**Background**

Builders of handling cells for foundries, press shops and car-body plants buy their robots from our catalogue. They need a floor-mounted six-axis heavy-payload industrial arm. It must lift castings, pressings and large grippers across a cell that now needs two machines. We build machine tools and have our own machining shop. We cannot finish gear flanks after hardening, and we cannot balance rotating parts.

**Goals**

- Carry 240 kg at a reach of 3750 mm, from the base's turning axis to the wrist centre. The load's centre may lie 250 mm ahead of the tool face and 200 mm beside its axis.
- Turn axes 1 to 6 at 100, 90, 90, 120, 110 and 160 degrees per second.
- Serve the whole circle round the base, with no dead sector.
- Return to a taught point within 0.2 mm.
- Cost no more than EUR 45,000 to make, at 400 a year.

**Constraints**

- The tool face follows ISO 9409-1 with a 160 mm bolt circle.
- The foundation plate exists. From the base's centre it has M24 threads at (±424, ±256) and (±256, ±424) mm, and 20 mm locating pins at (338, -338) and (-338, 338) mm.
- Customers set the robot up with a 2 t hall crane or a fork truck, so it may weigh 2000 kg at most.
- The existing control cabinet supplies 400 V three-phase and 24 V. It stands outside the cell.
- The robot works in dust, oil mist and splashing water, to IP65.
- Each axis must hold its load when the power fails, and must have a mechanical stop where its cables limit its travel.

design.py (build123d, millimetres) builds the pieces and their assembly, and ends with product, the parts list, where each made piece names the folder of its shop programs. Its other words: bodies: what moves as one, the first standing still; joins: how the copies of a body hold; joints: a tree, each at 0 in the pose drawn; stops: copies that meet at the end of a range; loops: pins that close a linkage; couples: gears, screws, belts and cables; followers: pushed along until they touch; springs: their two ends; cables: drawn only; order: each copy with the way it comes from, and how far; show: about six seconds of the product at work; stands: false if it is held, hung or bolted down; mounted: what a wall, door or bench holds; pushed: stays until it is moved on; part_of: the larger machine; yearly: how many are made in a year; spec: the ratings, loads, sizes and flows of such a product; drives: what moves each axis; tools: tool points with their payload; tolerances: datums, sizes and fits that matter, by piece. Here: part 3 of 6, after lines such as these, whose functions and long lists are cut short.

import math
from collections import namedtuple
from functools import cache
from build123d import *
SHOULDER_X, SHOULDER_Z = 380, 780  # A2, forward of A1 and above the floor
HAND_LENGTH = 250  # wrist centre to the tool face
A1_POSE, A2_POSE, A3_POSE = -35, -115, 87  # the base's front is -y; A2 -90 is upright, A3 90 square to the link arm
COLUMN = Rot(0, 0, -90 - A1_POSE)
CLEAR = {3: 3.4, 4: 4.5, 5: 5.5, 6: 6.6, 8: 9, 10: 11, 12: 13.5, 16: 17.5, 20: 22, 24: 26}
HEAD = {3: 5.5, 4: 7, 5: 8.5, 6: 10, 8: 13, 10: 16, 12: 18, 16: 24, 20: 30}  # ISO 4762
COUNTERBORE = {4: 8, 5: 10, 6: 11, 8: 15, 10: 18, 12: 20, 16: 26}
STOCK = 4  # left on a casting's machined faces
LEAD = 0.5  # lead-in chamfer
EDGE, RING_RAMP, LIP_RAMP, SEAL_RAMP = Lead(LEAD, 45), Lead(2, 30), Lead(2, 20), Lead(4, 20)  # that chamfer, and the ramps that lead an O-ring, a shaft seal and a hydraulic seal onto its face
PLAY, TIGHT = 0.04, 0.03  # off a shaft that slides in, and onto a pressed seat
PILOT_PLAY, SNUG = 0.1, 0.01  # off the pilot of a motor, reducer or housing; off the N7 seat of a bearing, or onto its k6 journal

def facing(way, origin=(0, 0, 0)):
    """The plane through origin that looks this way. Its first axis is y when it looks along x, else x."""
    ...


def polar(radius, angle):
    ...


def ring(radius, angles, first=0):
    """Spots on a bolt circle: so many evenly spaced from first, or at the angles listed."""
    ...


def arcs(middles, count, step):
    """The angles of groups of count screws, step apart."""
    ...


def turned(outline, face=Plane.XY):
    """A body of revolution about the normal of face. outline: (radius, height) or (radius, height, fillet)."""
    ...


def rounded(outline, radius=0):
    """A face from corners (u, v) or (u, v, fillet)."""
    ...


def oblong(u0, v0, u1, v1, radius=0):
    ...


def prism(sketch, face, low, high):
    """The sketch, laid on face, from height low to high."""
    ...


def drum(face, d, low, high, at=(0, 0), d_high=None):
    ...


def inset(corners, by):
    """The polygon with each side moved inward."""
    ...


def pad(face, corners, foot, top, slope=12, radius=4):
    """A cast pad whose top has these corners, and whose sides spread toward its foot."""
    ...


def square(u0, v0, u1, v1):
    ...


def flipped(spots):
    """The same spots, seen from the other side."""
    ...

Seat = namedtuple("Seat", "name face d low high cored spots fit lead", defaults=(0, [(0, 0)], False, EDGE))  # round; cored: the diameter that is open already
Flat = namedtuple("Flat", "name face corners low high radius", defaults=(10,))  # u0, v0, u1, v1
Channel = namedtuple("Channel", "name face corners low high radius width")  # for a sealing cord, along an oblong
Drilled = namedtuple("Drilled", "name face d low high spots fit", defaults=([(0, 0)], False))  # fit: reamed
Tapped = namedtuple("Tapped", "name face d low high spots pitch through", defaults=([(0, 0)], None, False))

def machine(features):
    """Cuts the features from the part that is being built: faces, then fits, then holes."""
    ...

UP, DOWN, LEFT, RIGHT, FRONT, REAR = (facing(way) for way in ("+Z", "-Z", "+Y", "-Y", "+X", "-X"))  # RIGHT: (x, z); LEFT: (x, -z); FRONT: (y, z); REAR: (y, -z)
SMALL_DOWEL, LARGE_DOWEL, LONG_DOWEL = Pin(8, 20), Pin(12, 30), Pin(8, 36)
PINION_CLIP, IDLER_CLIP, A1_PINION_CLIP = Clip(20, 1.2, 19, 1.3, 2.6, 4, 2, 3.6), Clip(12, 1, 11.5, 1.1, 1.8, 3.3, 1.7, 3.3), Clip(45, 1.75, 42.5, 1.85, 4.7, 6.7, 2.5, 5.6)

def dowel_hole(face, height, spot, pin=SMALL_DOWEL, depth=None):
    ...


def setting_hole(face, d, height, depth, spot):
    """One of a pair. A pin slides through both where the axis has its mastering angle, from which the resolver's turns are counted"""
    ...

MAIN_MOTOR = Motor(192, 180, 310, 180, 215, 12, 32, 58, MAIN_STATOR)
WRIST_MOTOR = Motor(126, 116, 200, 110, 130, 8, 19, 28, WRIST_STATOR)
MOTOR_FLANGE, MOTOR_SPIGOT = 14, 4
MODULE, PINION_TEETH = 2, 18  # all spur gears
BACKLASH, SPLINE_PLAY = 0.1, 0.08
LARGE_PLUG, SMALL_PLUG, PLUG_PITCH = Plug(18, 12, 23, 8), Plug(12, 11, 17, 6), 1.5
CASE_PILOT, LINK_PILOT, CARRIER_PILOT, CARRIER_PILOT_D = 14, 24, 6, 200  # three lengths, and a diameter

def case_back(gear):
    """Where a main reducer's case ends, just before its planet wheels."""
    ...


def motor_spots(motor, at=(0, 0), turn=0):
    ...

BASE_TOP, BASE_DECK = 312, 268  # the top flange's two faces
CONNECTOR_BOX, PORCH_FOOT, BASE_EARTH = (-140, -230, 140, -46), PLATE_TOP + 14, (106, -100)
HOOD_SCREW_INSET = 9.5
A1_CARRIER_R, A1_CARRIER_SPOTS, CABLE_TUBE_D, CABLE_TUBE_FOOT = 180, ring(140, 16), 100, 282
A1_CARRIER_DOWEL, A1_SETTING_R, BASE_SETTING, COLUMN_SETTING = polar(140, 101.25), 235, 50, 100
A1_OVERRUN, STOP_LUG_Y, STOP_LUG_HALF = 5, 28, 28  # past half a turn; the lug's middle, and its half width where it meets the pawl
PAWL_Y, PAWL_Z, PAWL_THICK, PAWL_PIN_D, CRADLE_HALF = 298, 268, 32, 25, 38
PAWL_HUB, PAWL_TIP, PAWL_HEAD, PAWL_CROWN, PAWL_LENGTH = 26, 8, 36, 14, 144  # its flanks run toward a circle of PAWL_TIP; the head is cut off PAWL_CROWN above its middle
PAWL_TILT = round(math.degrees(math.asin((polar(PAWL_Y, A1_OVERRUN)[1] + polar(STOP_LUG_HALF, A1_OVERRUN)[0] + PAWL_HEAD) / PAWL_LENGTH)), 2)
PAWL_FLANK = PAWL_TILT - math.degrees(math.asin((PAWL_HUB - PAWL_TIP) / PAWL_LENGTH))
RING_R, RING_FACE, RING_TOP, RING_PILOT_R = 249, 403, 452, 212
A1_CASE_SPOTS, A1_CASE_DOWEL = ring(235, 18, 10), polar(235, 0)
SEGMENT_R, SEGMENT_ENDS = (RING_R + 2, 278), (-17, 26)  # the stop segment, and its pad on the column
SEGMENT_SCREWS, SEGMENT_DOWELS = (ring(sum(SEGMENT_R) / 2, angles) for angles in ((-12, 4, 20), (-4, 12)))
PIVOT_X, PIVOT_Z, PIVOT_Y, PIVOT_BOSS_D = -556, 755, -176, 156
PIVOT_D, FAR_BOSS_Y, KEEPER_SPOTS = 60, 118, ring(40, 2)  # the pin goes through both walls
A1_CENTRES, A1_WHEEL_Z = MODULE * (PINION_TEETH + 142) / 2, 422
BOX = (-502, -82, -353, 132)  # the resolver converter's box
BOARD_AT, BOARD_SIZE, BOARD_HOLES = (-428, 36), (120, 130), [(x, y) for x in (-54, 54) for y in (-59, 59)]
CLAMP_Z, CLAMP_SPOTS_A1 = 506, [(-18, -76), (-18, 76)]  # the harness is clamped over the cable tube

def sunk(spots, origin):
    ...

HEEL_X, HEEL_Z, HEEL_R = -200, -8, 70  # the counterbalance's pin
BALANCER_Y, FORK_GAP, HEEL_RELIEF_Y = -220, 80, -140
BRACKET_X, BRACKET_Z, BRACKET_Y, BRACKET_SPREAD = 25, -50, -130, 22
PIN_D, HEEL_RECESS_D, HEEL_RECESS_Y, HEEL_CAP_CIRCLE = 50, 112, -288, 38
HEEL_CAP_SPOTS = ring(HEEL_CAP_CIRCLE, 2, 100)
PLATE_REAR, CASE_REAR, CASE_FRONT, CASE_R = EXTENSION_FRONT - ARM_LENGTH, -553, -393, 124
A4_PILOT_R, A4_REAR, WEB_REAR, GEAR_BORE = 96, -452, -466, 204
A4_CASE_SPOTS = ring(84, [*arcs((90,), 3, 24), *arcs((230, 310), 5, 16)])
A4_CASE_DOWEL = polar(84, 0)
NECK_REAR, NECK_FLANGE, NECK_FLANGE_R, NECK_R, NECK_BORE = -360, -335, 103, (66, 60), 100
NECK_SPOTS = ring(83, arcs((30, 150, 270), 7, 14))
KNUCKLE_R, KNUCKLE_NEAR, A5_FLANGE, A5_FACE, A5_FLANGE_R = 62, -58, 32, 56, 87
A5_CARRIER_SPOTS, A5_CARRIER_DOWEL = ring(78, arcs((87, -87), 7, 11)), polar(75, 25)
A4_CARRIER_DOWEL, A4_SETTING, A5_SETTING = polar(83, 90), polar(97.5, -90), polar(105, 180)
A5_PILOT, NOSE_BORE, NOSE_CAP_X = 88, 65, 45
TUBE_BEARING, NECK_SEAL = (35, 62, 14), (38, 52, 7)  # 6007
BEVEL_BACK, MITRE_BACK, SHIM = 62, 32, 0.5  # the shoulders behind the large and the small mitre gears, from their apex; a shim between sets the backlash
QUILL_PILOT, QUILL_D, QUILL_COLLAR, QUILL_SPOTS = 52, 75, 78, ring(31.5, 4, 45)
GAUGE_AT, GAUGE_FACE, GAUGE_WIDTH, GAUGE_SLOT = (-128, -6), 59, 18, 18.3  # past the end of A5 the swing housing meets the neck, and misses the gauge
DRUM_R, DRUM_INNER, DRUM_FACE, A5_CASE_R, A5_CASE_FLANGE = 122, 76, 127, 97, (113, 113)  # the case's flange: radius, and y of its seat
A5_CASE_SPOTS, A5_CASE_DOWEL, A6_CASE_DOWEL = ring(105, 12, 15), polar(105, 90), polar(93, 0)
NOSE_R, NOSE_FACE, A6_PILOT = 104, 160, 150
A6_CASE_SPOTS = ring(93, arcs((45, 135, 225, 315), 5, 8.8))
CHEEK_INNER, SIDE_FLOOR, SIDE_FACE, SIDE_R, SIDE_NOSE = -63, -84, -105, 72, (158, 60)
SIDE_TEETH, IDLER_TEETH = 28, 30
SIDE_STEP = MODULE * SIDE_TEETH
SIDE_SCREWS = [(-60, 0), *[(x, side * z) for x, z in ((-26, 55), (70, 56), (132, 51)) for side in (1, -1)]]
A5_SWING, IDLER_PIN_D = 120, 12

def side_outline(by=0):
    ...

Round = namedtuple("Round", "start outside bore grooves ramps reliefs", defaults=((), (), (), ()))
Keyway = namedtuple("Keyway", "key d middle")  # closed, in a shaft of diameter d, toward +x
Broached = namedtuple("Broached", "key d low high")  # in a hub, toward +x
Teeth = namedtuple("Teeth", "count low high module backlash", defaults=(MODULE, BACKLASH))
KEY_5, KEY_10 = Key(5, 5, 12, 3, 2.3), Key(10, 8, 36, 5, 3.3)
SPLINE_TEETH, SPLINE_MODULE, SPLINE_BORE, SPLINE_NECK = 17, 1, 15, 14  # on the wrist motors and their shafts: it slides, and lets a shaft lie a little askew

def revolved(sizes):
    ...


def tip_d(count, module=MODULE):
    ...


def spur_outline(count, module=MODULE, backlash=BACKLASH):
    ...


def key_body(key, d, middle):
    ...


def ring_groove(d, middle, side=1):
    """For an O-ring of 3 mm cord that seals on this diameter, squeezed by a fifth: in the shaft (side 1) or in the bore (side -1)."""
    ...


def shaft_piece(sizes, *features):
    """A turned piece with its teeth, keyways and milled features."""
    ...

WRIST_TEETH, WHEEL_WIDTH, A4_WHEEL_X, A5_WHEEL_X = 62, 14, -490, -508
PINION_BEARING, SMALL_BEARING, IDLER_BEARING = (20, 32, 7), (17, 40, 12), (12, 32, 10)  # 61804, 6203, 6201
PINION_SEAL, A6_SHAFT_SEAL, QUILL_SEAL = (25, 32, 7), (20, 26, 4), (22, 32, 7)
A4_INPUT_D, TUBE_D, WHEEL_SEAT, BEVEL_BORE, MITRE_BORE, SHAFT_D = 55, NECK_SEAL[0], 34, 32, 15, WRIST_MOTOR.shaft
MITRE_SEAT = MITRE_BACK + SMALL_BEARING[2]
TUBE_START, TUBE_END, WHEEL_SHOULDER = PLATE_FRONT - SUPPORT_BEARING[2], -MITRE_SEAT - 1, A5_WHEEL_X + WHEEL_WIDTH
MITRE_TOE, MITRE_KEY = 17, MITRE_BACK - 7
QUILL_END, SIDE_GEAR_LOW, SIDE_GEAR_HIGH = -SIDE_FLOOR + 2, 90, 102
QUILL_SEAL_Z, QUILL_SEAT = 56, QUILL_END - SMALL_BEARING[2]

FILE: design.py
QUILL = Round(MITRE_BACK, [(48, 36), (QUILL_PILOT - PLAY, -KNUCKLE_NEAR), (QUILL_D + SNUG, -SIDE_FLOOR), (QUILL_COLLAR, QUILL_END)],
              [(SMALL_BEARING[1] - SNUG, MITRE_SEAT), (30, QUILL_SEAL_Z), (QUILL_SEAL[1], QUILL_SEAT), (SMALL_BEARING[1] - SNUG, QUILL_END)], ramps=[(QUILL_D + SNUG, -KNUCKLE_NEAR, LIP_RAMP)])
QUILL_CUTS = [Drilled("Screws", UP, CLEAR[5], -KNUCKLE_NEAR - 1, QUILL_END, QUILL_SPOTS), Seat("Screw heads", UP, COUNTERBORE[5], QUILL_END - 7, QUILL_END, 0, QUILL_SPOTS)]


def make_bearing_quill():
    return shaft_piece(QUILL, *QUILL_CUTS)


CROSS_SHAFT = Round(MITRE_TOE, [(MITRE_BORE + TIGHT, MITRE_BACK), (SMALL_BEARING[0], MITRE_SEAT), (QUILL_SEAL[0], QUILL_SEAT), (SMALL_BEARING[0], SIDE_GEAR_HIGH + 1)], ramps=[(QUILL_SEAL[0], MITRE_SEAT, LIP_RAMP)])
CROSS_SHAFT_CUTS = [Keyway(KEY_5, MITRE_BORE, MITRE_KEY), Keyway(KEY_5, SMALL_BEARING[0], SIDE_GEAR_HIGH - 7)]


def make_cross_shaft():
    return shaft_piece(CROSS_SHAFT, *CROSS_SHAFT_CUTS)


SIDE_GEAR = Round(QUILL_END, [(24, SIDE_GEAR_LOW), (tip_d(SIDE_TEETH), SIDE_GEAR_HIGH)], [(SMALL_BEARING[0] - TIGHT, SIDE_GEAR_HIGH)])
SIDE_GEAR_CUTS = [Broached(KEY_5, SMALL_BEARING[0], QUILL_END, SIDE_GEAR_HIGH), Teeth(SIDE_TEETH, SIDE_GEAR_LOW, SIDE_GEAR_HIGH)]
IDLER_SEAT = SIDE_GEAR_LOW + 1.5
IDLER = Round(SIDE_GEAR_LOW, [(tip_d(IDLER_TEETH), SIDE_GEAR_HIGH)], [(28, IDLER_SEAT), (IDLER_BEARING[1] - 2 * SNUG, SIDE_GEAR_HIGH)])
IDLER_CUTS = [Teeth(IDLER_TEETH, SIDE_GEAR_LOW, SIDE_GEAR_HIGH)]
IDLER_TOP = IDLER_SEAT + IDLER_BEARING[2]
IDLER_PIN = Round(-SIDE_FLOOR - 13, [(IDLER_PIN_D + TIGHT, -SIDE_FLOOR), (16, IDLER_SEAT), (IDLER_BEARING[0], IDLER_TOP + 3)], (), [(IDLER_CLIP.groove, IDLER_TOP, IDLER_TOP + IDLER_CLIP.slot)])


def make_side_gear():
    return shaft_piece(SIDE_GEAR, *SIDE_GEAR_CUTS)


def make_idler_gear():
    return shaft_piece(IDLER, *IDLER_CUTS)


def make_idler_pin():
    return shaft_piece(IDLER_PIN)


COVER_THICK, COVER_EDGE, COUNTERSINK = 8, 3, 11.4


def make_side_cover():
    with BuildPart() as cover:
        with BuildSketch():
            add(side_outline())
        extrude(amount=COVER_THICK)
        fillet(cover.edges().group_by(Axis.Z)[-1], COVER_EDGE)
        with Locations(*[(*spot, COVER_THICK) for spot in SIDE_SCREWS]):
            CounterSinkHole(CLEAR[5] / 2, COUNTERSINK / 2, counter_sink_angle=90)
    return cover.part


DRUM_TOP = 150
DRUM_COVER = Round(DRUM_FACE, [(2 * DRUM_R, DRUM_TOP - 3), (2 * DRUM_R - 6, DRUM_TOP)], [(184 + PLAY, DRUM_TOP - 10), (0, DRUM_TOP)])
DRUM_COVER_CUTS = [Drilled("Screws and setting pin", UP, CLEAR[8], DRUM_FACE - 1, DRUM_TOP, [*A5_CASE_SPOTS, A5_SETTING]), Seat("Screw heads", UP, COUNTERBORE[8], DRUM_TOP - 9, DRUM_TOP, 0, A5_CASE_SPOTS)]


def make_drum_cover():
    return shaft_piece(DRUM_COVER, *DRUM_COVER_CUTS)


A6_CARRIER_D, A6_CARRIER_FACE, FLANGE_SCREW_FACE = 168, 222, HAND_LENGTH - 9
FLANGE_SPOTS, FLANGE_DOWEL, A6_SETTING = ring(63, arcs((0, 120, 240), 6, 14.5)), polar(63, 60), (0, -219)
TOOL_SPOTS, TOOL_PILOT, TOOL_RECESS = ring(80, 12, 90), 200, 100  # ISO 9409-1-160-11-M12: it centres on 200 h8 or in 100 H7
TOOL_FLANGE = Round(213, [(196, 230), (TOOL_PILOT - PLAY, HAND_LENGTH)], [(A6_CARRIER_D, A6_CARRIER_FACE), (0, HAND_LENGTH - 18), (TOOL_RECESS, HAND_LENGTH)], [(190, 226, 230)])
TOOL_FLANGE_CUTS = [
    Drilled("Carrier screws", UP, CLEAR[8], A6_CARRIER_FACE - 1, HAND_LENGTH, FLANGE_SPOTS),
    Seat("Screw heads", UP, 17, FLANGE_SCREW_FACE, HAND_LENGTH, 0, FLANGE_SPOTS),
    Tapped("Tool screws", UP, 12, HAND_LENGTH - 18, HAND_LENGTH, TOOL_SPOTS[1:]),
    Drilled("Locating pin", UP, 12, HAND_LENGTH - 14, HAND_LENGTH, TOOL_SPOTS[:1], True),
    dowel_hole(DOWN, -A6_CARRIER_FACE, *flipped([FLANGE_DOWEL])),
    setting_hole(LEFT, 5, TOOL_FLANGE.outside[0][0] / 2, 8, A6_SETTING),
]


def make_tool_flange():
    return shaft_piece(TOOL_FLANGE, *TOOL_FLANGE_CUTS)

# ---------------------------------------------------------------- counterbalance: z from the pivot along the rod, x down, y across
# Oil lies on the rod's side of the piston, against three accumulators that are charged with nitrogen to 128 bar; the piston's back breathes.
# It stands at 138 bar with the link arm upright, 185 with it level and 205 at the end of the range (240 after a fast move); a disc bursts at 350.
EYE_AT = (Rot(0, A2_POSE + 90, 0) * Pos(HEEL_X, 0, HEEL_Z)).position + Vector(SHOULDER_X - PIVOT_X, 0, SHOULDER_Z - PIVOT_Z)
BALANCER = COLUMN * Pos(PIVOT_X, BALANCER_Y, PIVOT_Z) * Rot(0, math.degrees(math.atan2(EYE_AT.X, EYE_AT.Z)), 0)
ROD_REACH = 636  # the foot of the piston's thread to the middle of the eye
ROD = BALANCER * Pos(0, 0, EYE_AT.length - ROD_REACH)
BUSH, PIVOT_BUSH, EYE_SEAL, PIVOT_SEAL = (PIN_D, 55, 60), (PIVOT_D, 65, 70), (PIN_D, 58, 4), (PIVOT_D, 70, 7)
BARREL_D, PISTON_D, ROD_D, ROD_THREAD = 85, 70, 32, 24
BARREL_START, BARREL_SPIGOT, BARREL_END, BARREL_THREAD = 62, 80, 424, 52
REAR_EYE_D, REAR_EYE_HALF = 150, 43
REAR_EYE = Round(-REAR_EYE_HALF, [(REAR_EYE_D, REAR_EYE_HALF)], [(PIVOT_SEAL[1], -PIVOT_BUSH[2] / 2), (PIVOT_BUSH[1], PIVOT_BUSH[2] / 2), (PIVOT_SEAL[1], REAR_EYE_HALF)])  # z across


def grease_way(radius):
    return [Seat("Nipple face", LEFT, 14, radius - 1, radius + 1), Drilled("Grease way", LEFT, 5, 20, radius - 1), Tapped("Nipple", LEFT, 6, radius - 9, radius - 1, through=True)]


REAR_EYE_CUTS = [Seat("Barrel seat", FRONT, BARREL_SPIGOT + 0.2, BARREL_START, REAR_EYE_D / 2 + 1), *grease_way(REAR_EYE_D / 2)]


def make_rear_eye():
    return shaft_piece(REAR_EYE, *REAR_EYE_CUTS)


BARREL_TUBE_BORE = PISTON_D - 0.5  # the cold-drawn tube's; it is honed where the piston runs
NOSE_D, NOSE_END, NOSE_RING = 82, BARREL_END + 16, BARREL_END + 11  # the spigot that seals in the head
BARREL = Round(BARREL_START, [(BARREL_SPIGOT, REAR_EYE_D / 2 + 4), (BARREL_D, BARREL_END), (NOSE_D - 2 * TIGHT, NOSE_END)], [(BARREL_TUBE_BORE, BARREL_START + 22), (PISTON_D, NOSE_END)],
               ramps=[(NOSE_D - 2 * TIGHT, NOSE_END, RING_RAMP), (PISTON_D, NOSE_END, SEAL_RAMP)])
# The breather stands on a welded boss, 14.5 off the barrel, and breathes through a small hole behind the piston's running face
BREATHER_SPOT, BREATHER_STUD, BOSS_D, BOSS_FOOT, BOSS_HEIGHT = (0, -92), 8, 22, BARREL_D / 2 - 1.5, 16
BARREL_CUTS = [Seat("Boss face", REAR, BOSS_D + 2, BOSS_FOOT, BARREL_D / 2 + 1, 0, [BREATHER_SPOT]), Drilled("Vent", REAR, 4, PISTON_D / 2 - 2, BOSS_FOOT, [BREATHER_SPOT])]
BOSS_CUTS = [Tapped("Breather", UP, 10, 0, BOSS_HEIGHT, pitch=1, through=True)]


def make_cylinder_barrel():
    return shaft_piece(BARREL, *BARREL_CUTS)


def make_breather_boss():
    with BuildPart() as boss:
        add(drum(UP, BOSS_D, 0, BOSS_HEIGHT))
        machine(BOSS_CUTS)
    return boss.part


# The head is turned on until its flats stand square to the pivot, anywhere within one pitch, and is locked there by a ring nut
HEAD_D, HEAD_START, HEAD_NOSE, HEAD_END, HEAD_FLAT, HEAD_PLAY, PORT_Z = 112, 394, 502, 518, 49, 3, 472
HEAD_RING, ROD_SEAL = (ring_groove(NOSE_D - 2 * TIGHT, NOSE_RING, -1)[0], NOSE_RING - 3.5, NOSE_RING + 2), (40, 488, 494.3)  # the first takes a back-up ring too
ROD_BUSH = (ROD_D + 2 * TIGHT, 36, HEAD_END - 20, HEAD_END)  # as it is once pressed in
CYLINDER_HEAD = Round(HEAD_START, [(HEAD_D, HEAD_NOSE), (70, HEAD_END)], [(BARREL_D, BARREL_END + HEAD_PLAY), (NOSE_D, NOSE_END + HEAD_PLAY), (48, 478), (ROD_D + 0.3, ROD_BUSH[2]), (ROD_BUSH[1], HEAD_END)],
                      [(BARREL_D + 1, BARREL_END + HEAD_PLAY - 5, BARREL_END + HEAD_PLAY), HEAD_RING, ROD_SEAL])
BLOCK_HALF, OIL_WAY, BLOCK_SPOTS = 26, 8, square(-18, -18, 18, 18)
CYLINDER_HEAD_CUTS = [
    *[cut for face, v in ((FRONT, 1), (REAR, -1)) for cut in (
        Flat("Manifold face", face, (-40, v * (PORT_Z - BLOCK_HALF - 1), 40, v * (HEAD_NOSE + 12)), HEAD_FLAT, HEAD_D / 2 + 1), Drilled("Oil way", face, OIL_WAY, 20, HEAD_FLAT, [(0, v * PORT_Z)]),
        Tapped("Manifold screws", face, 8, HEAD_FLAT - 16, HEAD_FLAT, sunk(BLOCK_SPOTS, (0, v * PORT_Z))))],
    Seat("Bleed face", RIGHT, 20, HEAD_D / 2 - 2, HEAD_D / 2 + 1, 0, [(0, PORT_Z)]),
    Tapped("Bleed plug", RIGHT, 12, HEAD_D / 2 - 15, HEAD_D / 2 - 2, [(0, PORT_Z)], PLUG_PITCH),
    Drilled("Bleed way", RIGHT, 6, 20, HEAD_D / 2 - 15, [(0, PORT_Z)]),
]


def make_cylinder_head():
    return shaft_piece(CYLINDER_HEAD, *CYLINDER_HEAD_CUTS)


# Piston and eye are drawn onto the rod's shoulders with 95 kN (about 400 N m), more than the 73 kN that it ever pulls, so neither joint opens.
# A spanner holds the rod by its flats. Both threads get thread-locker, and a set screw with a brass tip locks each
PISTON_LENGTH, PISTON_SEAL, SEAL_SQUEEZE, EYE_SHANK = 36, (PISTON_D - 8, 14, 20.3), 1.4, 85
PISTON_TAIL, PISTON_FLATS, PISTON_WASHER, PISTON_LOCK_Z = 56, 50, (25, 44, 4), 28.5  # a hard washer spreads the shoulder's load on the bronze
PISTON = Round(-12, [(PISTON_TAIL, 0), (PISTON_D - 0.08, PISTON_LENGTH)], [(0, -5), (ROD_THREAD, PISTON_LENGTH)], [PISTON_SEAL])  # blind, and locked on the oil's side of its seal, so that no oil passes along its thread
ROD_FOOT, ROD_SHOULDER, RELIEF_D, RELIEF_WIDTH = PISTON_LENGTH + PISTON_WASHER[2], ROD_REACH - EYE_SHANK, 21, 5
PISTON_ROD = Round(3, [(ROD_THREAD, ROD_FOOT), (ROD_D, ROD_SHOULDER), (ROD_THREAD, ROD_SHOULDER + 32)], ramps=[(ROD_D, ROD_SHOULDER, SEAL_RAMP)],
                   reliefs=[(RELIEF_D, ROD_FOOT - RELIEF_WIDTH, ROD_FOOT), (RELIEF_D, ROD_SHOULDER, ROD_SHOULDER + RELIEF_WIDTH)])
ROD_FLATS, ROD_FLATS_Z = 27, (ROD_SHOULDER - 20, ROD_SHOULDER - 6)
PISTON_ROD_CUTS = [Flat("Spanner flats", face, (-18, v * ROD_FLATS_Z[0], 18, v * ROD_FLATS_Z[1]), ROD_FLATS / 2, ROD_D / 2 + 0.5, 6) for face, v in ((FRONT, 1), (REAR, -1))]
LOCK_D, LOCK_LENGTH, LOCK_TIP = 6, 10, (2.9, 1.4)  # the set screw, and its tip's diameter and length


def lock_hole(face, height, spot):
    return Tapped("Set screw", face, LOCK_D, ROD_THREAD / 2 - 2, height, [spot], through=True)


PISTON_CUTS = [*[Flat("Spanner flats", face, (-22, v * (PISTON.start - 8), 22, -v), PISTON_FLATS / 2, PISTON_TAIL / 2 + 0.5, 6) for face, v in ((FRONT, 1), (REAR, -1))], lock_hole(FRONT, PISTON_D / 2, (0, PISTON_LOCK_Z))]


def make_piston():
    with BuildPart() as piston:
        add(revolved(PISTON))
        add(turned(square(ROD_THREAD / 2 - 1, PISTON.bore[0][1], ROD_THREAD / 2 + 1, 0)))  # below its thread the hole stays at the core's size
        machine(PISTON_CUTS)
    return piston.part


def make_piston_rod():
    return shaft_piece(PISTON_ROD, *PISTON_ROD_CUTS)


ROD_EYE_R, ROD_EYE_NECK, ROD_EYE_HALF = 50, 26, 35  # it finds its own place in the fork
EYE_LOCK = (16 - EYE_SHANK, 0)
ROD_EYE_CUTS = [*[Seat("Seal seat", face, EYE_SEAL[1], BUSH[2] / 2, ROD_EYE_HALF, cored, fit=True) for face, cored in ((UP, 0), (DOWN, BUSH[1] - 1))], Seat("Bush seat", UP, BUSH[1], -ROD_EYE_HALF - 1, BUSH[2] / 2, fit=True),
                Flat("Shoulder", REAR, (-32, -41, 32, 41), EYE_SHANK, EYE_SHANK + 3), Tapped("Rod", REAR, ROD_THREAD, EYE_SHANK - 36, EYE_SHANK, pitch=2), *grease_way(ROD_EYE_R), lock_hole(LEFT, ROD_EYE_NECK, EYE_LOCK)]


def rod_eye_outline():
    with BuildSketch() as outline:
        Circle(ROD_EYE_R)
        add(oblong(-EYE_SHANK - 2, -ROD_EYE_NECK, 0, ROD_EYE_NECK))
        fillet(outline.vertices().group_by(Axis.X)[1], 20)
    return outline.sketch


def make_rod_eye():
    with BuildPart() as eye:
        add(prism(rod_eye_outline(), UP, -ROD_EYE_HALF, ROD_EYE_HALF))
        machine(ROD_EYE_CUTS)
    return eye.part


# The manifolds are screwed to the head's flats, each over an O-ring: z outward from the cylinder's axis, x toward the rod's eye.
# Every face that seals is milled: both ends, and a spot face round each port.
UPPER_LENGTH, LOWER_LENGTH, REAR_PORT, FRONT_PORT, GAUGE_PORT = 145, 175, 115, 142, 84
SAW_STOCK, PORT_FACE, PORT_FACE_D = 1.5, BLOCK_HALF - 1, {12: 24, 18: 40}


def manifold_cuts(length, ports):
    middle, end = (HEAD_FLAT + length) / 2, (-BLOCK_HALF - 4, -BLOCK_HALF - 4, BLOCK_HALF + 4, BLOCK_HALF + 4)
    cuts = [Flat("Sealing face", DOWN, end, -HEAD_FLAT, SAW_STOCK - HEAD_FLAT), Seat("O-ring seat", DOWN, 14, -HEAD_FLAT - 1.5, -HEAD_FLAT), Drilled("Oil way", DOWN, OIL_WAY, -middle - 2, -HEAD_FLAT),
            Drilled("Screws", DOWN, CLEAR[8], -middle - 2, -HEAD_FLAT, BLOCK_SPOTS), Flat("End face", UP, end, length, length + SAW_STOCK),
            Tapped("End port", UP, 12, length - 14, length, pitch=1.5), Drilled("Oil way", UP, OIL_WAY, middle - 2, length - 14), Drilled("Screws", UP, CLEAR[8], middle - 2, length, BLOCK_SPOTS)]
    for face, d, v in ports:
        cuts += [Seat("Port face", face, PORT_FACE_D[d], PORT_FACE, BLOCK_HALF, 0, [(0, v)]), Tapped("Port", face, d, PORT_FACE - 15, PORT_FACE, [(0, v)], 1.5), Drilled("Port way", face, 6, 0, PORT_FACE - 15, [(0, v)])]
    return cuts


UPPER_CUTS = manifold_cuts(UPPER_LENGTH, [(REAR, 18, -REAR_PORT), (LEFT, 12, -GAUGE_PORT), (RIGHT, 12, GAUGE_PORT)])
LOWER_CUTS = manifold_cuts(LOWER_LENGTH, [(FRONT, 18, REAR_PORT), (REAR, 18, -FRONT_PORT), (RIGHT, 12, GAUGE_PORT)])


def manifold_outline():
    return oblong(-BLOCK_HALF, -BLOCK_HALF, BLOCK_HALF, BLOCK_HALF)


def manifold(length, cuts):
    with BuildPart() as block:
        add(prism(manifold_outline(), UP, HEAD_FLAT - SAW_STOCK, length + SAW_STOCK))
        machine(cuts)
    return block.part


def make_upper_manifold():
    return manifold(UPPER_LENGTH, UPPER_CUTS)


def make_lower_manifold():
    return manifold(LOWER_LENGTH, LOWER_CUTS)


PIVOT_END, CAP_SPOTS = -BALANCER_Y + REAR_EYE_HALF + 0.5, ring(15, 2, 90)
PIVOT_PIN = Round(-FAR_BOSS_Y, [(PIVOT_D - 2 * TIGHT, PIVOT_END)], ramps=[(PIVOT_D - 2 * TIGHT, PIVOT_END, LIP_RAMP)])
PIVOT_PIN_CUTS = [Tapped("Cap screws", UP, 10, PIVOT_END - 20, PIVOT_END, CAP_SPOTS), Tapped("Keeper screws", DOWN, 10, FAR_BOSS_Y - 20, FAR_BOSS_Y, CAP_SPOTS)]
KEEPER_D, KEEPER_THICK, KEEPER_HOLES = 100, 8, [*[(*spot, CLEAR[10]) for spot in CAP_SPOTS], *[(*spot, CLEAR[8]) for spot in KEEPER_SPOTS]]  # screwed to the pin and to the column
CAP_TOP, CAP_SCREW_FACE = PIVOT_END + 8, PIVOT_END + 6.5
PIVOT_CAP = Round(PIVOT_END, [(140, CAP_TOP)])
PIVOT_CAP_CUTS = [Seat("Screw faces", UP, 24, CAP_SCREW_FACE, CAP_TOP, 0, CAP_SPOTS), Drilled("Screws", UP, CLEAR[10], PIVOT_END - 1, CAP_SCREW_FACE, CAP_SPOTS)]
HEEL_PIN = Round(153, [(PIN_D - 2 * TIGHT, -HEEL_RECESS_Y), (100, -HEEL_RECESS_Y + 8)], ramps=[(PIN_D - 2 * TIGHT, 153, LIP_RAMP)])
HEEL_PIN_CUTS = [Drilled("Screws", UP, CLEAR[8], -HEEL_RECESS_Y - 1, -HEEL_RECESS_Y + 8, HEEL_CAP_SPOTS)]


def make_pivot_pin():
    return shaft_piece(PIVOT_PIN, *PIVOT_PIN_CUTS)


def make_pivot_cap():
    return shaft_piece(PIVOT_CAP, *PIVOT_CAP_CUTS)


def make_pivot_keeper():
    with BuildPart() as keeper:
        add(drum(UP, KEEPER_D, 0, KEEPER_THICK))
        add([drum(UP, d, 0, KEEPER_THICK, (x, y)) for x, y, d in KEEPER_HOLES], mode=Mode.SUBTRACT)
    return keeper.part


def make_heel_pin():
    return shaft_piece(HEEL_PIN, *HEEL_PIN_CUTS)


# ---------------------------------------------------------------- stops and the zeroing gauge
PAWL_PIN = Round(-CRADLE_HALF, [(PAWL_PIN_D - 2 * TIGHT, PAWL_THICK / 2 + 2), (PAWL_PIN_D + TIGHT, CRADLE_HALF), (32, CRADLE_HALF + 4)])
PAWL_CUTS = [Drilled("Pin bore", UP, PAWL_PIN_D, -PAWL_THICK / 2 - 1, PAWL_THICK / 2, fit=True)]


def make_pawl_pin():
    return shaft_piece(PAWL_PIN)


def pawl_outline():
    flank = 90 + PAWL_FLANK - PAWL_TILT
    hub, tip = [polar(PAWL_HUB, side * flank) for side in (1, -1)], sunk([polar(PAWL_TIP, side * flank) for side in (1, -1)], (PAWL_LENGTH, 0))
    with BuildSketch() as outline:
        with BuildLine():
            ThreePointArc(hub[0], (-PAWL_HUB, 0), hub[1])
            Polyline(hub[1], tip[1], tip[0], hub[0])
        make_face()
        with Locations((PAWL_LENGTH, 0)):
            Circle(PAWL_HEAD)
        add(oblong(PAWL_LENGTH + PAWL_CROWN, -PAWL_HEAD, 2 * PAWL_LENGTH, PAWL_HEAD), mode=Mode.SUBTRACT)
        fillet(outline.vertices().filter_by_position(Axis.X, PAWL_LENGTH / 2, 2 * PAWL_LENGTH), 5)
    return outline.sketch


def make_pawl():
    with BuildPart() as pawl:
        add(prism(pawl_outline(), UP, -PAWL_THICK / 2, PAWL_THICK / 2))
        machine(PAWL_CUTS)
    return pawl.part


# The stop segment hangs under the column, beside the A1 gear. Its seam lies in the plane of the gear's
SEGMENT_FOOT, SEGMENT_PLATE, STOP_LUG_TIP, STOP_LUG_TOP = 360, 45, 320, 388
SEGMENT_CUTS = [
    Flat("Seat", UP, (SEGMENT_R[0] - 36, -90, STOP_LUG_TIP + 6, 130), RING_FACE, SEGMENT_FOOT + SEGMENT_PLATE),
    Flat("Lug", UP, (SEGMENT_R[1], STOP_LUG_Y - 48, STOP_LUG_TIP + 12, STOP_LUG_Y + 48), STOP_LUG_TOP, RING_FACE),
    Drilled("Screws", UP, CLEAR[16], SEGMENT_FOOT - 1, RING_FACE, SEGMENT_SCREWS),
    *[dowel_hole(UP, RING_FACE, spot, LARGE_DOWEL) for spot in SEGMENT_DOWELS],
]


def segment_outline():
    """The lug's flanks lean by the overrun, so that each lies square on the pawl."""
    (inner, outer), (start, end) = SEGMENT_R, SEGMENT_ENDS
    half = lambda x: STOP_LUG_HALF - (x - PAWL_Y) * math.tan(math.radians(A1_OVERRUN))
    with BuildSketch() as outline:
        with BuildLine():
            arcs_round = [CenterArc((0, 0), r, start, end - start) for r in (inner, outer)]
            for k in (0, 1):
                Line(*[arc @ k for arc in arcs_round])
        make_face()
        add(rounded([(x, STOP_LUG_Y + side * half(x)) for x, side in ((inner + 8, -1), (STOP_LUG_TIP, -1), (STOP_LUG_TIP, 1), (inner + 8, 1))]))
        fillet(outline.vertices(), 4)
    return outline.sketch


def make_stop_segment():
    with BuildPart() as segment:
        add(prism(segment_outline(), UP, SEGMENT_FOOT, SEGMENT_FOOT + SEGMENT_PLATE))
        machine(SEGMENT_CUTS)
    return segment.part


GAUGE_LENGTH, GAUGE_THICK, GAUGE_SEAT = 36, 7, 2.5  # it lies in a slot; its notch finds the mastering angle of A5 by eye
GAUGE_CUTS = [Flat("Notch", UP, (9, -12, 13, 12), GAUGE_THICK - 2, GAUGE_THICK, 1.5), Drilled("Screw", UP, CLEAR[4], -1, GAUGE_THICK), Seat("Screw head", UP, COUNTERBORE[4], GAUGE_SEAT, GAUGE_THICK)]


def make_gauge_block():
    with BuildPart() as block:
        with BuildSketch():
            Rectangle(GAUGE_LENGTH, GAUGE_WIDTH)
        extrude(amount=GAUGE_THICK)
        machine(GAUGE_CUTS)
    return block.part


# ---------------------------------------------------------------- the two boxes
# Each is one closed casting. An endless cord in its rim is squeezed by a quarter on a milled face, and the four screws stand outside the cord
Hood = namedtuple("Hood", "corners height")  # open toward -z
CONVERTER_HOOD, CONNECTOR_HOOD = Hood(BOX, 92), Hood(CONNECTOR_BOX, 80)
HOOD_WALL, HOOD_DRAFT, HOOD_EDGE, HOOD_CORNER, HOOD_SCREW_FACE = 10, 1.2, 4, 30, 50
CORD_D, CORD_GROOVE = 3, (4, 2.3)
# The three sockets differ in shape, so that no cable fits another's. X30.1 has the standard face of a size 48B bulkhead housing
MAIN_SOCKET, MAIN_CUTOUT, MAIN_FLANGE, MAIN_HOLES = (-38, -165), (120, 82), (165, 90, 5), [(u, v) for u in (-74, 74) for v in (-35, 35)]
SOCKETS = [(-50, -90, 48), (20, -90, 24)]  # X30.4 and X31
MAIN_SCREWS, EARTH_SPOT, EARTH_SEAL = sunk(MAIN_HOLES, MAIN_SOCKET), (72, -170), (8.7, 14, 1)


def about(spot, wide, high):
    return spot[0] - wide / 2, spot[1] - high / 2, spot[0] + wide / 2, spot[1] + high / 2


def cord_line(sizes):
    """Corners and radius of the cord's middle line."""
    (x0, y0), _, (x1, y1), _ = inset(square(*sizes.corners), HOOD_WALL / 2)
    return (x0, y0, x1, y1), HOOD_CORNER + HOOD_WALL / 2


def hood_outline(sizes, z, wall=0):
    return inset(square(*sizes.corners), wall + z * math.tan(math.radians(HOOD_DRAFT)))


def hood_outside(sizes):
    top = sizes.height + STOCK
    return pad(UP, hood_outline(sizes, top), -STOCK, top, HOOD_DRAFT, HOOD_EDGE)


def hood_room(sizes, bosses=()):
    roof = sizes.height - HOOD_WALL - 2
    with BuildPart() as room:
        add(pad(UP, hood_outline(sizes, roof, HOOD_WALL), -STOCK - 2, roof, HOOD_DRAFT, HOOD_CORNER))
        fillet(room.edges().group_by(Axis.Z)[-1], HOOD_EDGE)
        for spot in bosses:
            add(turned([(0, roof - 9), (7.5, roof - 9), (8, roof, 2), (10.5, roof), (10.5, roof + 1), (0, roof + 1)]).moved(Pos(*spot)), mode=Mode.SUBTRACT)
    return room.part


def hood_cuts(sizes):
    (x0, y0, x1, y1), (width, depth) = sizes.corners, CORD_GROOVE
    (u0, v0, u1, v1), radius = cord_line(sizes)
    screws = inset(square(*sizes.corners), HOOD_SCREW_INSET)
    return [
        Flat("Rim", DOWN, (x0 - 4, -y1 - 4, x1 + 4, -y0 + 4), 0, STOCK),
        Channel("Cord groove", DOWN, (u0, -v1, u1, -v0), -depth, 0, radius, width),
        Drilled("Screws", DOWN, CLEAR[6], -HOOD_SCREW_FACE - 1, 0, flipped(screws)),
        Flat("Top", UP, (x0 - 4, y0 - 4, x1 + 4, y1 + 4), sizes.height, sizes.height + STOCK),
        Seat("Screw heads", UP, COUNTERBORE[6], HOOD_SCREW_FACE, sizes.height, 0, screws),
    ]


PANEL, PANEL_BACK = CONNECTOR_HOOD.height, CONNECTOR_HOOD.height - HOOD_WALL
CONNECTOR_CUTS = [
    *hood_cuts(CONNECTOR_HOOD),
    *[Seat("Nut face", DOWN, d, -PANEL_BACK, 3 - PANEL_BACK, 0, flipped([spot])) for *spot, d in (*[(u, v, d + 12) for u, v, d in SOCKETS], (*EARTH_SPOT, 20))],
    Flat("Cut-out", UP, about(MAIN_SOCKET, *MAIN_CUTOUT), PANEL_BACK - 3, PANEL, 6),
    Tapped("Socket screws", UP, 6, PANEL - 14, PANEL, MAIN_SCREWS),
    *[Seat("Socket hole", UP, d, PANEL_BACK - 3, PANEL, 0, [(u, v)]) for u, v, d in SOCKETS],
    Drilled("Earth stud", UP, 8.5, PANEL_BACK - 3, PANEL, [EARTH_SPOT]),
]


def make_converter_box():
    with BuildPart() as box:
        add(hood_outside(CONVERTER_HOOD))
        add(hood_room(CONVERTER_HOOD), mode=Mode.SUBTRACT)
        machine(hood_cuts(CONVERTER_HOOD))
    return box.part


def make_connector_box():
    with BuildPart() as box:
        add(hood_outside(CONNECTOR_HOOD))
        add(hood_room(CONNECTOR_HOOD, MAIN_SCREWS), mode=Mode.SUBTRACT)
        machine(CONNECTOR_CUTS)
    return box.part


def sealing_cord(sizes):
    """An O-ring, as it lies in its groove."""
    corners, radius = cord_line(sizes)
    line = oblong(*corners, radius).wire().moved(Pos(0, 0, CORD_GROOVE[1] - CORD_D / 2))
    with BuildPart() as cord:
        with BuildSketch(Plane(line @ 0, z_dir=line % 0)):
            Circle(CORD_D / 2)
        sweep(path=line)
    return cord.part


# ---------------------------------------------------------------- sheet pieces and the board
BRACKET_THICK, BRACKET_BEND, BRACKET_HALF, BRACKET_HEEL, BRACKET_FOOT, BRACKET_ARM, BRACKET_ANGLE = 4, 8, 33, 12, 20, 185, 24
TIE_D, TIE_HOLES = 8, [(side * 23, BRACKET_ARM - 14) for side in (1, -1)]
BRACKET_SLOPE = Pos(0, BRACKET_FOOT, BRACKET_THICK + BRACKET_BEND) * Rot(BRACKET_ANGLE, 0, 0) * Pos(0, 0, -BRACKET_THICK - BRACKET_BEND)


def make_harness_bracket():
    """Its foot lies on z = 0 about the screws; the arm rises toward +y."""
    with BuildPart() as bracket:
        add(prism(rounded([(-BRACKET_HALF, -BRACKET_HEEL, 5), (BRACKET_HALF, -BRACKET_HEEL, 5), (BRACKET_HALF, BRACKET_FOOT), (-BRACKET_HALF, BRACKET_FOOT)]), UP, 0, BRACKET_THICK))
        with BuildSketch(Plane.XZ.offset(-BRACKET_FOOT)):
            add(oblong(-BRACKET_HALF, 0, BRACKET_HALF, BRACKET_THICK))
        revolve(axis=Axis((0, BRACKET_FOOT, BRACKET_THICK + BRACKET_BEND), (1, 0, 0)), revolution_arc=BRACKET_ANGLE)
        add(prism(rounded([(-BRACKET_HALF, 0), (BRACKET_HALF, 0), (BRACKET_HALF, BRACKET_ARM, 8), (-BRACKET_HALF, BRACKET_ARM, 8)]), UP, 0, BRACKET_THICK).moved(BRACKET_SLOPE))
        add([drum(UP, CLEAR[8], 0, BRACKET_THICK, (side * BRACKET_SPREAD, 0)) for side in (1, -1)] + [drum(UP, TIE_D, -1, BRACKET_THICK + 1, spot).moved(BRACKET_SLOPE) for spot in TIE_HOLES], mode=Mode.SUBTRACT)
    return bracket.part


CLAMP_PLATE, CLAMP_CORNER, CLAMP_THICK, CLAMP_BORE = (-54, -88, 54, 88), 20, 4, 76  # it roofs the cable tube too
CLAMP_HOLES = [(0, 0, CLAMP_BORE), *[(*spot, CLEAR[6]) for spot in CLAMP_SPOTS_A1]]


def make_clamp_plate():
    with BuildPart() as plate:
        add(prism(oblong(*CLAMP_PLATE, CLAMP_CORNER), UP, 0, CLAMP_THICK))
        add([drum(UP, d, 0, CLAMP_THICK, (x, y)) for x, y, d in CLAMP_HOLES], mode=Mode.SUBTRACT)
    return plate.part


BOARD_THICK, POST_HEIGHT = 1.6, 15


def make_resolver_board():
    with BuildPart() as board:
        with BuildSketch():
            Rectangle(*BOARD_SIZE)
            with Locations(*BOARD_HOLES):
                Circle(4.3 / 2, mode=Mode.SUBTRACT)
        extrude(amount=BOARD_THICK)
    return board.part


# ---------------------------------------------------------------- bought units
GAP = 0.05  # between the parts of a unit that run on each other


def hexagon(flats, low, high):
    with BuildSketch() as outline:
        RegularPolygon(flats / 2, 6, major_radius=False)
    return prism(outline.sketch, UP, low, high)


def o_ring(bore, cord, middle):
    with BuildPart() as seal:
        with Locations((0, 0, middle)):
            Torus((bore + cord) / 2, cord / 2)
    return seal.part


def pilot_seal(radius, middle):
    """An O-ring in the groove of a pilot."""
    return o_ring(ring_groove(2 * radius, middle)[0], 3, middle)


def seal_groove(radius, middle):
    floor, low, high = ring_groove(2 * radius, middle)
    return turned(square(floor / 2, low, radius + 1, high))


def face_seal(pilot):
    """An O-ring of 2 mm cord round the root of a pilot, in a face on z = 0 that looks up. It is squeezed by a quarter."""
    return o_ring(pilot + 2, 2, -0.5)


def face_groove(pilot, face=UP):
    return turned(square(pilot / 2 + 0.6, -1.5, pilot / 2 + 3.4, 1), face)


def motor_section(motor, side, corner, notch):
    with BuildSketch() as outline:
        Rectangle(side, side)
        Rectangle(2 * corner, 2 * corner, rotation=45, mode=Mode.INTERSECT)
        with Locations(*motor_spots(motor)):
            Circle(notch / 2, mode=Mode.SUBTRACT)
    return outline.sketch


def motor_inside(motor):
    """Radius of the brake's room and of the journals; z of the brake and the resolver."""
    length = motor.length
    return motor.body * 0.4, motor.shaft / 2 + 2, (-0.79 * length, -0.67 * length), (-0.94 * length, -0.88 * length)


def motor_sockets(motor):
    """Faces of the power plug and of the resolver plug: on the side of a main motor, on the back of a wrist motor."""
    if motor is MAIN_MOTOR:
        return [facing("+X", (motor.body / 2 - 2, 0, -motor.length + z)) for z in (85, 42)]
    return [facing("-Z", (x, 0, -motor.length + 2)) for x in (-18, 18)]


PLUG_LENGTH = 30


def motor_housing(motor):
    """The flange's face lies on z = 0, and the shaft points to +z."""
    room, journal, brake, _ = motor_inside(motor)
    back, seam, notch, corner = -motor.length, -0.62 * motor.length, HEAD[motor.screw] + 4, motor.circle / 2 + motor.screw * 0.4
    with BuildPart() as housing:
        add(prism(motor_section(motor, motor.flange, motor.circle / 2 + motor.screw, CLEAR[motor.screw]), UP, -MOTOR_FLANGE, 0))
        add(prism(motor_section(motor, motor.body - 4, corner - 2, notch + 2), UP, back + 20, -MOTOR_FLANGE))
        for low, high in ((-44, -MOTOR_FLANGE), (seam, -48), (back + 22, seam - 4)):
            add(prism(motor_section(motor, motor.body, corner, notch), UP, low, high))
        add(pad(DOWN, [polar(motor.body * 0.44, a) for a in arcs(range(0, 360, 90), 2, 54)], -back - 21, -back, 14, 6))
        add(drum(UP, motor.pilot - PILOT_PLAY, 0, MOTOR_SPIGOT))
        add([drum(face, d, 0, PLUG_LENGTH) for face, d in zip(motor_sockets(motor), (28, 22))])
        add(face_groove(motor.pilot), mode=Mode.SUBTRACT)
        shield = brake[0] - 2
        add(turned([(0, back + 6), (room * 0.7, back + 6), (room * 0.7, shield - 12), (journal + GAP, shield - 12), (journal + GAP, shield), (room, shield), (room, -MOTOR_FLANGE - 4), (journal + GAP, -MOTOR_FLANGE - 4),
                    (journal + GAP, MOTOR_SPIGOT), (0, MOTOR_SPIGOT)]), mode=Mode.SUBTRACT)
        add(drum(UP, motor.stator.d, motor.stator.low, -MOTOR_FLANGE - 4), mode=Mode.SUBTRACT)
    return housing.part


def motor_stator(motor):
    room, gap, low, high = motor.stator.d / 2, motor.stator.gap / 2, motor.stator.low, motor.stator.high
    return turned([(gap + 0.5, low + 14), (gap + 4, low + 14), (gap + 4, low, 2), (room - 6, low, 2), (room - 6, low + 14), (room, low + 14), (room, high - 14), (room - 6, high - 14), (room - 6, high, 2), (gap + 4, high, 2), (gap + 4, high - 14), (gap + 0.5, high - 14)])


def motor_brake(motor):
    room, journal, (low, high), _ = motor_inside(motor)
    return turned([(journal + 7, low), (room, low), (room, high - 8), (room - 8, high - 8), (room - 8, high), (journal + 7, high)])


def motor_resolver(motor):
    room, journal, _, (low, high) = motor_inside(motor)
    return turned(square(journal + 0.5, low, room * 0.7, high))


PINION_SCREW = Tapped("End screw", UP, 10, MAIN_MOTOR.stub - 26, MAIN_MOTOR.stub)


def motor_rotor(motor):
    _, journal, brake, resolver = motor_inside(motor)
    gap, low, high, shoulder = motor.stator.gap / 2, motor.stator.low, motor.stator.high, -MOTOR_FLANGE - 4 - GAP
    d = motor.shaft if motor is MAIN_MOTOR else SPLINE_NECK
    with BuildPart() as rotor:
        add(turned([(0, resolver[0]), (journal, resolver[0]), (journal, brake[0] - 2 + GAP), (journal + 6.5, brake[0] - 2 + GAP), (journal + 6.5, low + 14), (gap, low + 14), (gap, high - 14), (journal + 4, high - 14), (journal + 4, shoulder),
                    (journal, shoulder), (journal, MOTOR_SPIGOT), (d / 2, MOTOR_SPIGOT), (d / 2, motor.stub - LEAD), (d / 2 - LEAD, motor.stub), (0, motor.stub)]))
        if motor is MAIN_MOTOR:
            add(key_body(KEY_10, d, 30))
            machine([PINION_SCREW])
        else:
            add(prism(spur_outline(SPLINE_TEETH, SPLINE_MODULE, SPLINE_PLAY), UP, 2 * MOTOR_SPIGOT, motor.stub - 1))
    return rotor.part


def running(radius, low, high, gap):
    """The line between a reducer's carrier and its case, upward: two main bearings, and the ring of pins between them."""
    a, b = low + (high - low) / 3, high - (high - low) / 3
    return [(radius + gap, low), (radius + gap, a + gap), (radius - 8 + gap, a + gap), (radius - 8 + gap, b - gap), (radius + gap, b - gap), (radius + gap, high)]


def crank_spots(gear):
    """Where a reducer's three crankshafts stand, seen from the link arm: their angles and their radius."""
    return [gear.first_crank + 120 * k for k in range(3)], MODULE * (PINION_TEETH + gear.planet) / 2


def reducer_case(gear):
    back, front, step = case_back(gear), gear.carrier_face - 2, gear.face - LINK_PILOT
    with BuildPart() as case:
        add(turned([(gear.pilot - 6, back, 1), (gear.pilot - 6, step), (gear.pilot - 1, step), (gear.pilot - PILOT_PLAY / 2, step + 1), (gear.pilot - PILOT_PLAY / 2, gear.face), (gear.outside, gear.face, 1), (gear.outside, gear.flange, 2),
                    (gear.body, gear.flange), (gear.body, front, 2), *running(gear.carrier, back, front, GAP)[::-1]]))
        add(seal_groove(gear.pilot, gear.face - 7), mode=Mode.SUBTRACT)
        machine([Drilled("Screws", UP, CLEAR[gear.case_screw], gear.face - 1, gear.flange + 1, gear.case_spots), dowel_hole(DOWN, -gear.face, *flipped([gear.case_dowel]), gear.dowel), setting_hole(UP, 8, front, 12, gear.setting),
                 Drilled("Hole in the rim", Plane((0, 0, gear.face + 12), z_dir=(*polar(1, 66), 0)), 6, gear.outside - 3, gear.outside + 1)])
    return case.part


def carrier_taps(gear):
    return Tapped("Screws", UP, gear.carrier_screw, gear.carrier_face - 2 * gear.carrier_screw, gear.carrier_face, gear.carrier_spots)


def crank_body(gear, gap):
    back, front = case_back(gear), gear.carrier_face - 8
    a, b = back + 14, front - 12
    return turned([(0, gear.motor_face - gear.reach), (15 + gap, gear.motor_face - gear.reach), (15 + gap, a - gap), (21 + gap, a - gap), (21 + gap, b + gap), (15 + gap, b + gap), (15 + gap, front + gap), (0, front + gap)])


def reducer_carrier(gear):
    back, face, pilot = case_back(gear), gear.carrier_face, (CARRIER_PILOT_D - PILOT_PLAY) / 2
    angles, radius = crank_spots(gear)
    with BuildPart() as carrier:
        add(turned([(30, back), *running(gear.carrier, back, face - 2, 0), (gear.carrier, face), (pilot, face), (pilot, face + CARRIER_PILOT - 1), (pilot - 1, face + CARRIER_PILOT), (30, face + CARRIER_PILOT)]))
        add([crank_body(gear, GAP).moved(Pos(*spot)) for spot in flipped(ring(radius, angles))], mode=Mode.SUBTRACT)
        add(face_groove(CARRIER_PILOT_D, UP.offset(face)), mode=Mode.SUBTRACT)
        machine([carrier_taps(gear), dowel_hole(UP, face, gear.carrier_dowel, gear.dowel)])
    return carrier.part


def reducer_crank(gear):
    middle = gear.motor_face - gear.reach
    with BuildPart() as crank:
        add(prism(spur_outline(gear.planet), UP, middle - 7, middle + 7))
        add(crank_body(gear, 0))
    return crank.part


A1_SCREW_FACE, A1_NOTCH_TOP, A1_BODY_R, A1_WHEEL_TEETH, A1_BORE_R = 330, 360, 216, 142, 65
A1_CARRIER_TAPS = Tapped("Screws", DOWN, 16, -BASE_TOP + CARRIER_PILOT - 36, -BASE_TOP + CARRIER_PILOT, flipped(A1_CARRIER_SPOTS))


def make_a1_case():
    low, high, pilot = BASE_TOP + 1.5, RING_FACE + CASE_PILOT, RING_PILOT_R - PILOT_PLAY / 2
    with BuildPart() as case:
        add(turned([(A1_BODY_R, low, 1), (A1_BODY_R, A1_SCREW_FACE), (RING_R, A1_SCREW_FACE, 1), (RING_R, RING_FACE), (pilot, RING_FACE), (pilot, high - 1), (pilot - 1, high), (190, high), (190, 400), *running(A1_CARRIER_R, low, 400, GAP)[::-1]]))
        add([prism(oblong(A1_BODY_R + 2, -19, RING_R + 5, 19, 4), UP, A1_SCREW_FACE - 1, A1_NOTCH_TOP).moved(Rot(0, 0, 20 * k)) for k in range(18)], mode=Mode.SUBTRACT)
        add(seal_groove(RING_PILOT_R, RING_FACE + 7), mode=Mode.SUBTRACT)
        machine([Drilled("Screws", UP, CLEAR[16], A1_SCREW_FACE - 1, RING_FACE + 1, A1_CASE_SPOTS), dowel_hole(UP, RING_FACE, A1_CASE_DOWEL, LARGE_DOWEL),
                 setting_hole(UP, 10, RING_FACE, RING_FACE - A1_NOTCH_TOP + 1, polar(A1_SETTING_R, COLUMN_SETTING))])
    return case.part

def make_a1_carrier():
    low, r = BASE_TOP - CARRIER_PILOT, A1_CARRIER_R
    with BuildPart() as carrier:
        add(turned([(A1_BORE_R, low + 10), (84, low + 10), (84, low), (r - 1, low), (r - PILOT_PLAY / 2, low + 1), (r - PILOT_PLAY / 2, BASE_TOP + 1.5), *running(r, BASE_TOP + 1.5, 400, 0), *running(A1_BORE_R + 8, 345, 400, GAP)[::-1], (A1_BORE_R, 345)]))
        add(face_groove(MAIN_MOTOR.pilot, DOWN.offset(-low)), mode=Mode.SUBTRACT)  # takes the same O-ring as a main motor
        machine([A1_CARRIER_TAPS, dowel_hole(DOWN, -low, *flipped([A1_CARRIER_DOWEL]), LARGE_DOWEL)])
    return carrier.part


def make_a1_centre_gear():
    with BuildPart() as gear:
        add(prism(spur_outline(A1_WHEEL_TEETH), UP, A1_WHEEL_Z - 9, A1_WHEEL_Z + 9))
        add(turned([(0, 345 + GAP), *running(A1_BORE_R + 8, 345 + GAP, 400, 0), (A1_BORE_R + 8, A1_WHEEL_Z), (0, A1_WHEEL_Z)]))
        add(drum(UP, CABLE_TUBE_D + 8, 300, 450), mode=Mode.SUBTRACT)
    return gear.part


A4_NOSE, A4_STEP, A4_HEAD_R = NECK_REAR - 2, -388, 92
A4_CASE_TAPS = Tapped("Screws", DOWN, 8, -A4_REAR - 18, -A4_REAR, flipped(A4_CASE_SPOTS))
A4_CARRIER_TAPS = Tapped("Screws", UP, 10, NECK_REAR - 18, NECK_REAR, NECK_SPOTS)


def make_a4_case():
    pilot = A4_PILOT_R - PILOT_PLAY / 2
    with BuildPart() as case:
        add(turned([(pilot - 1, A4_REAR), (pilot, A4_REAR + 1), (pilot, CASE_FRONT + 0.3), (104.5, CASE_FRONT + 0.3), (104.5, A4_NOSE, 1.5), (A4_HEAD_R + 0.5, A4_NOSE), (A4_HEAD_R + 0.5, A4_STEP), *running(72, A4_REAR, A4_STEP, GAP)[::-1]]))
        add(seal_groove(A4_PILOT_R, CASE_FRONT - 10), mode=Mode.SUBTRACT)
        machine([A4_CASE_TAPS, dowel_hole(DOWN, -A4_REAR, *flipped([A4_CASE_DOWEL])), setting_hole(UP, 5, A4_NOSE, 12, A4_SETTING)])
    return case.part


def make_a4_carrier():
    pilot, bore = NECK_BORE / 2 - PILOT_PLAY / 2, A4_INPUT_D / 2 + 8
    with BuildPart() as carrier:
        add(turned([*running(72, A4_REAR, A4_STEP, 0)[1:-1], (72, A4_STEP + 0.5), (A4_HEAD_R, A4_STEP + 0.5), (A4_HEAD_R, NECK_REAR), (pilot, NECK_REAR), (pilot, NECK_REAR + 4), (pilot - 1, NECK_REAR + 5), (NECK_SEAL[1] / 2, NECK_REAR + 5),
                    (NECK_SEAL[1] / 2, A4_STEP + 0.5), (bore + GAP, A4_STEP + 0.5), *running(bore, A4_REAR + 2, A4_STEP, GAP)[::-1][1:], (72, A4_REAR + 2)]))
        add(face_groove(WRIST_MOTOR.pilot, UP.offset(NECK_REAR)), mode=Mode.SUBTRACT)  # takes the same O-ring as a wrist motor
        machine([A4_CARRIER_TAPS, dowel_hole(UP, NECK_REAR, A4_CARRIER_DOWEL)])
    return carrier.part


def make_a4_input():
    seat, shoulder = A4_INPUT_D / 2, A4_WHEEL_X + WHEEL_WIDTH
    with BuildPart() as shaft:
        add(turned([(21, A4_WHEEL_X), (seat - LEAD, A4_WHEEL_X), (seat, A4_WHEEL_X + LEAD), (seat, shoulder), (seat + 8, shoulder), *running(seat + 8, A4_REAR + 2, A4_STEP, 0)[1:], (21, A4_STEP)]))
        add(key_body(KEY_5, A4_INPUT_D, A4_WHEEL_X + WHEEL_WIDTH / 2))
    return shaft.part


A5_STEP, A5_END, A5_LID = 84, 133, 139
NOSE_CAP, A5_CAP, A6_CAP = (NOSE_BORE, 7, 2.5), (47, 4, 1.5), (32, 7, 2)  # diameter, length and wall; they shut the bores through which a shaft is backed while its gear is pressed on
A5_CARRIER_TAPS = Tapped("Screws", DOWN, 8, -A5_FACE - 19, -A5_FACE, flipped(A5_CARRIER_SPOTS))


def make_a5_case():
    pilot, (rim, seat) = A5_CASE_R - PILOT_PLAY / 2, A5_CASE_FLANGE
    with BuildPart() as case:
        add(turned([(A5_FLANGE_R - 0.5, DRUM_INNER + 2), (pilot - 1, DRUM_INNER + 2), (pilot, DRUM_INNER + 3), (pilot, seat), (rim, seat), (rim, DRUM_FACE), (92, DRUM_FACE), (92, A5_LID, 1), (A5_CAP[0] / 2, A5_LID), (A5_CAP[0] / 2, A5_END + 0.5), *running(70, A5_STEP + 0.5, A5_END + 0.5, GAP)[::-1], (A5_FLANGE_R - 0.5, A5_STEP + 0.5)]))
        add(seal_groove(A5_CASE_R, seat - 8), mode=Mode.SUBTRACT)
        machine([Drilled("Screws and setting pin", UP, CLEAR[8], seat - 1, DRUM_FACE + 1, [*A5_CASE_SPOTS, A5_SETTING]), dowel_hole(DOWN, -seat, *flipped([A5_CASE_DOWEL]))])
    return case.part


def make_a5_carrier():
    pilot, low = A5_PILOT / 2 - PILOT_PLAY / 2, A5_FACE - CARRIER_PILOT
    with BuildPart() as carrier:
        add(turned([(28, low), (pilot - 1, low), (pilot, low + 1), (pilot, A5_FACE), (A5_FLANGE_R - 1, A5_FACE), (A5_FLANGE_R - 1, A5_STEP), (70, A5_STEP), *running(70, A5_STEP + 0.5, A5_END + 0.5, 0)[1:-1], (70, A5_END), *running(22, BEVEL_BACK + 2, A5_END, GAP)[::-1], (28, BEVEL_BACK + 2)]))
        add(face_groove(WRIST_MOTOR.pilot, DOWN.offset(-A5_FACE)), mode=Mode.SUBTRACT)  # takes the same O-ring as a wrist motor
        machine([A5_CARRIER_TAPS, dowel_hole(DOWN, -A5_FACE, *flipped([A5_CARRIER_DOWEL]))])
    return carrier.part


A5_INPUT_KEY, A6_INPUT_KEY = Keyway(KEY_5, BEVEL_BORE, BEVEL_BACK - 8), Keyway(KEY_5, MITRE_BORE, 2 * SIDE_STEP + MITRE_KEY)


def make_a5_input():
    seat = (BEVEL_BORE + TIGHT) / 2
    with BuildPart() as shaft:
        add(turned([(0, -TUBE_END), (seat - LEAD, -TUBE_END), (seat, -TUBE_END + LEAD), (seat, BEVEL_BACK), (22, BEVEL_BACK), *running(22, BEVEL_BACK + 2, A5_END, 0)[1:], (0, A5_END)]))
        add(key_body(*A5_INPUT_KEY), mode=Mode.SUBTRACT)
    return shaft.part


A6_REAR, A6_FRONT, A6_SCREW_FACE = NOSE_FACE - 8, 192, 186
A6_CARRIER_TAPS = Tapped("Screws", UP, 8, A6_CARRIER_FACE - 19, A6_CARRIER_FACE, FLANGE_SPOTS)


def make_a6_case():
    pilot = A6_PILOT / 2 - PILOT_PLAY / 2
    with BuildPart() as case:
        add(turned([(pilot - 1, A6_REAR), (pilot, A6_REAR + 1), (pilot, NOSE_FACE), (NOSE_R, NOSE_FACE), (NOSE_R, A6_FRONT, 2), *running(62, A6_REAR, A6_FRONT, GAP)[::-1]]))
        add(seal_groove(A6_PILOT / 2, NOSE_FACE - 4), mode=Mode.SUBTRACT)
        add(prism(rounded([(93, A6_FRONT - 14), (110, A6_FRONT - 6), (110, 226, 3), (99, 226), (99, A6_FRONT), (93, A6_FRONT)]), FRONT, -8, 8))  # the ear for the setting pin
        machine([Seat("Screw heads", UP, 16, A6_SCREW_FACE, A6_FRONT + 1, 0, A6_CASE_SPOTS), Drilled("Screws", UP, CLEAR[8], NOSE_FACE - 1, A6_FRONT, A6_CASE_SPOTS),
                 dowel_hole(DOWN, -NOSE_FACE, A6_CASE_DOWEL), Drilled("Hole in the rim", UP, 8, A6_FRONT - 8, A6_FRONT + 1, [polar(93, 180)]), setting_hole(LEFT, 5, 110, 12, A6_SETTING)])
    return case.part
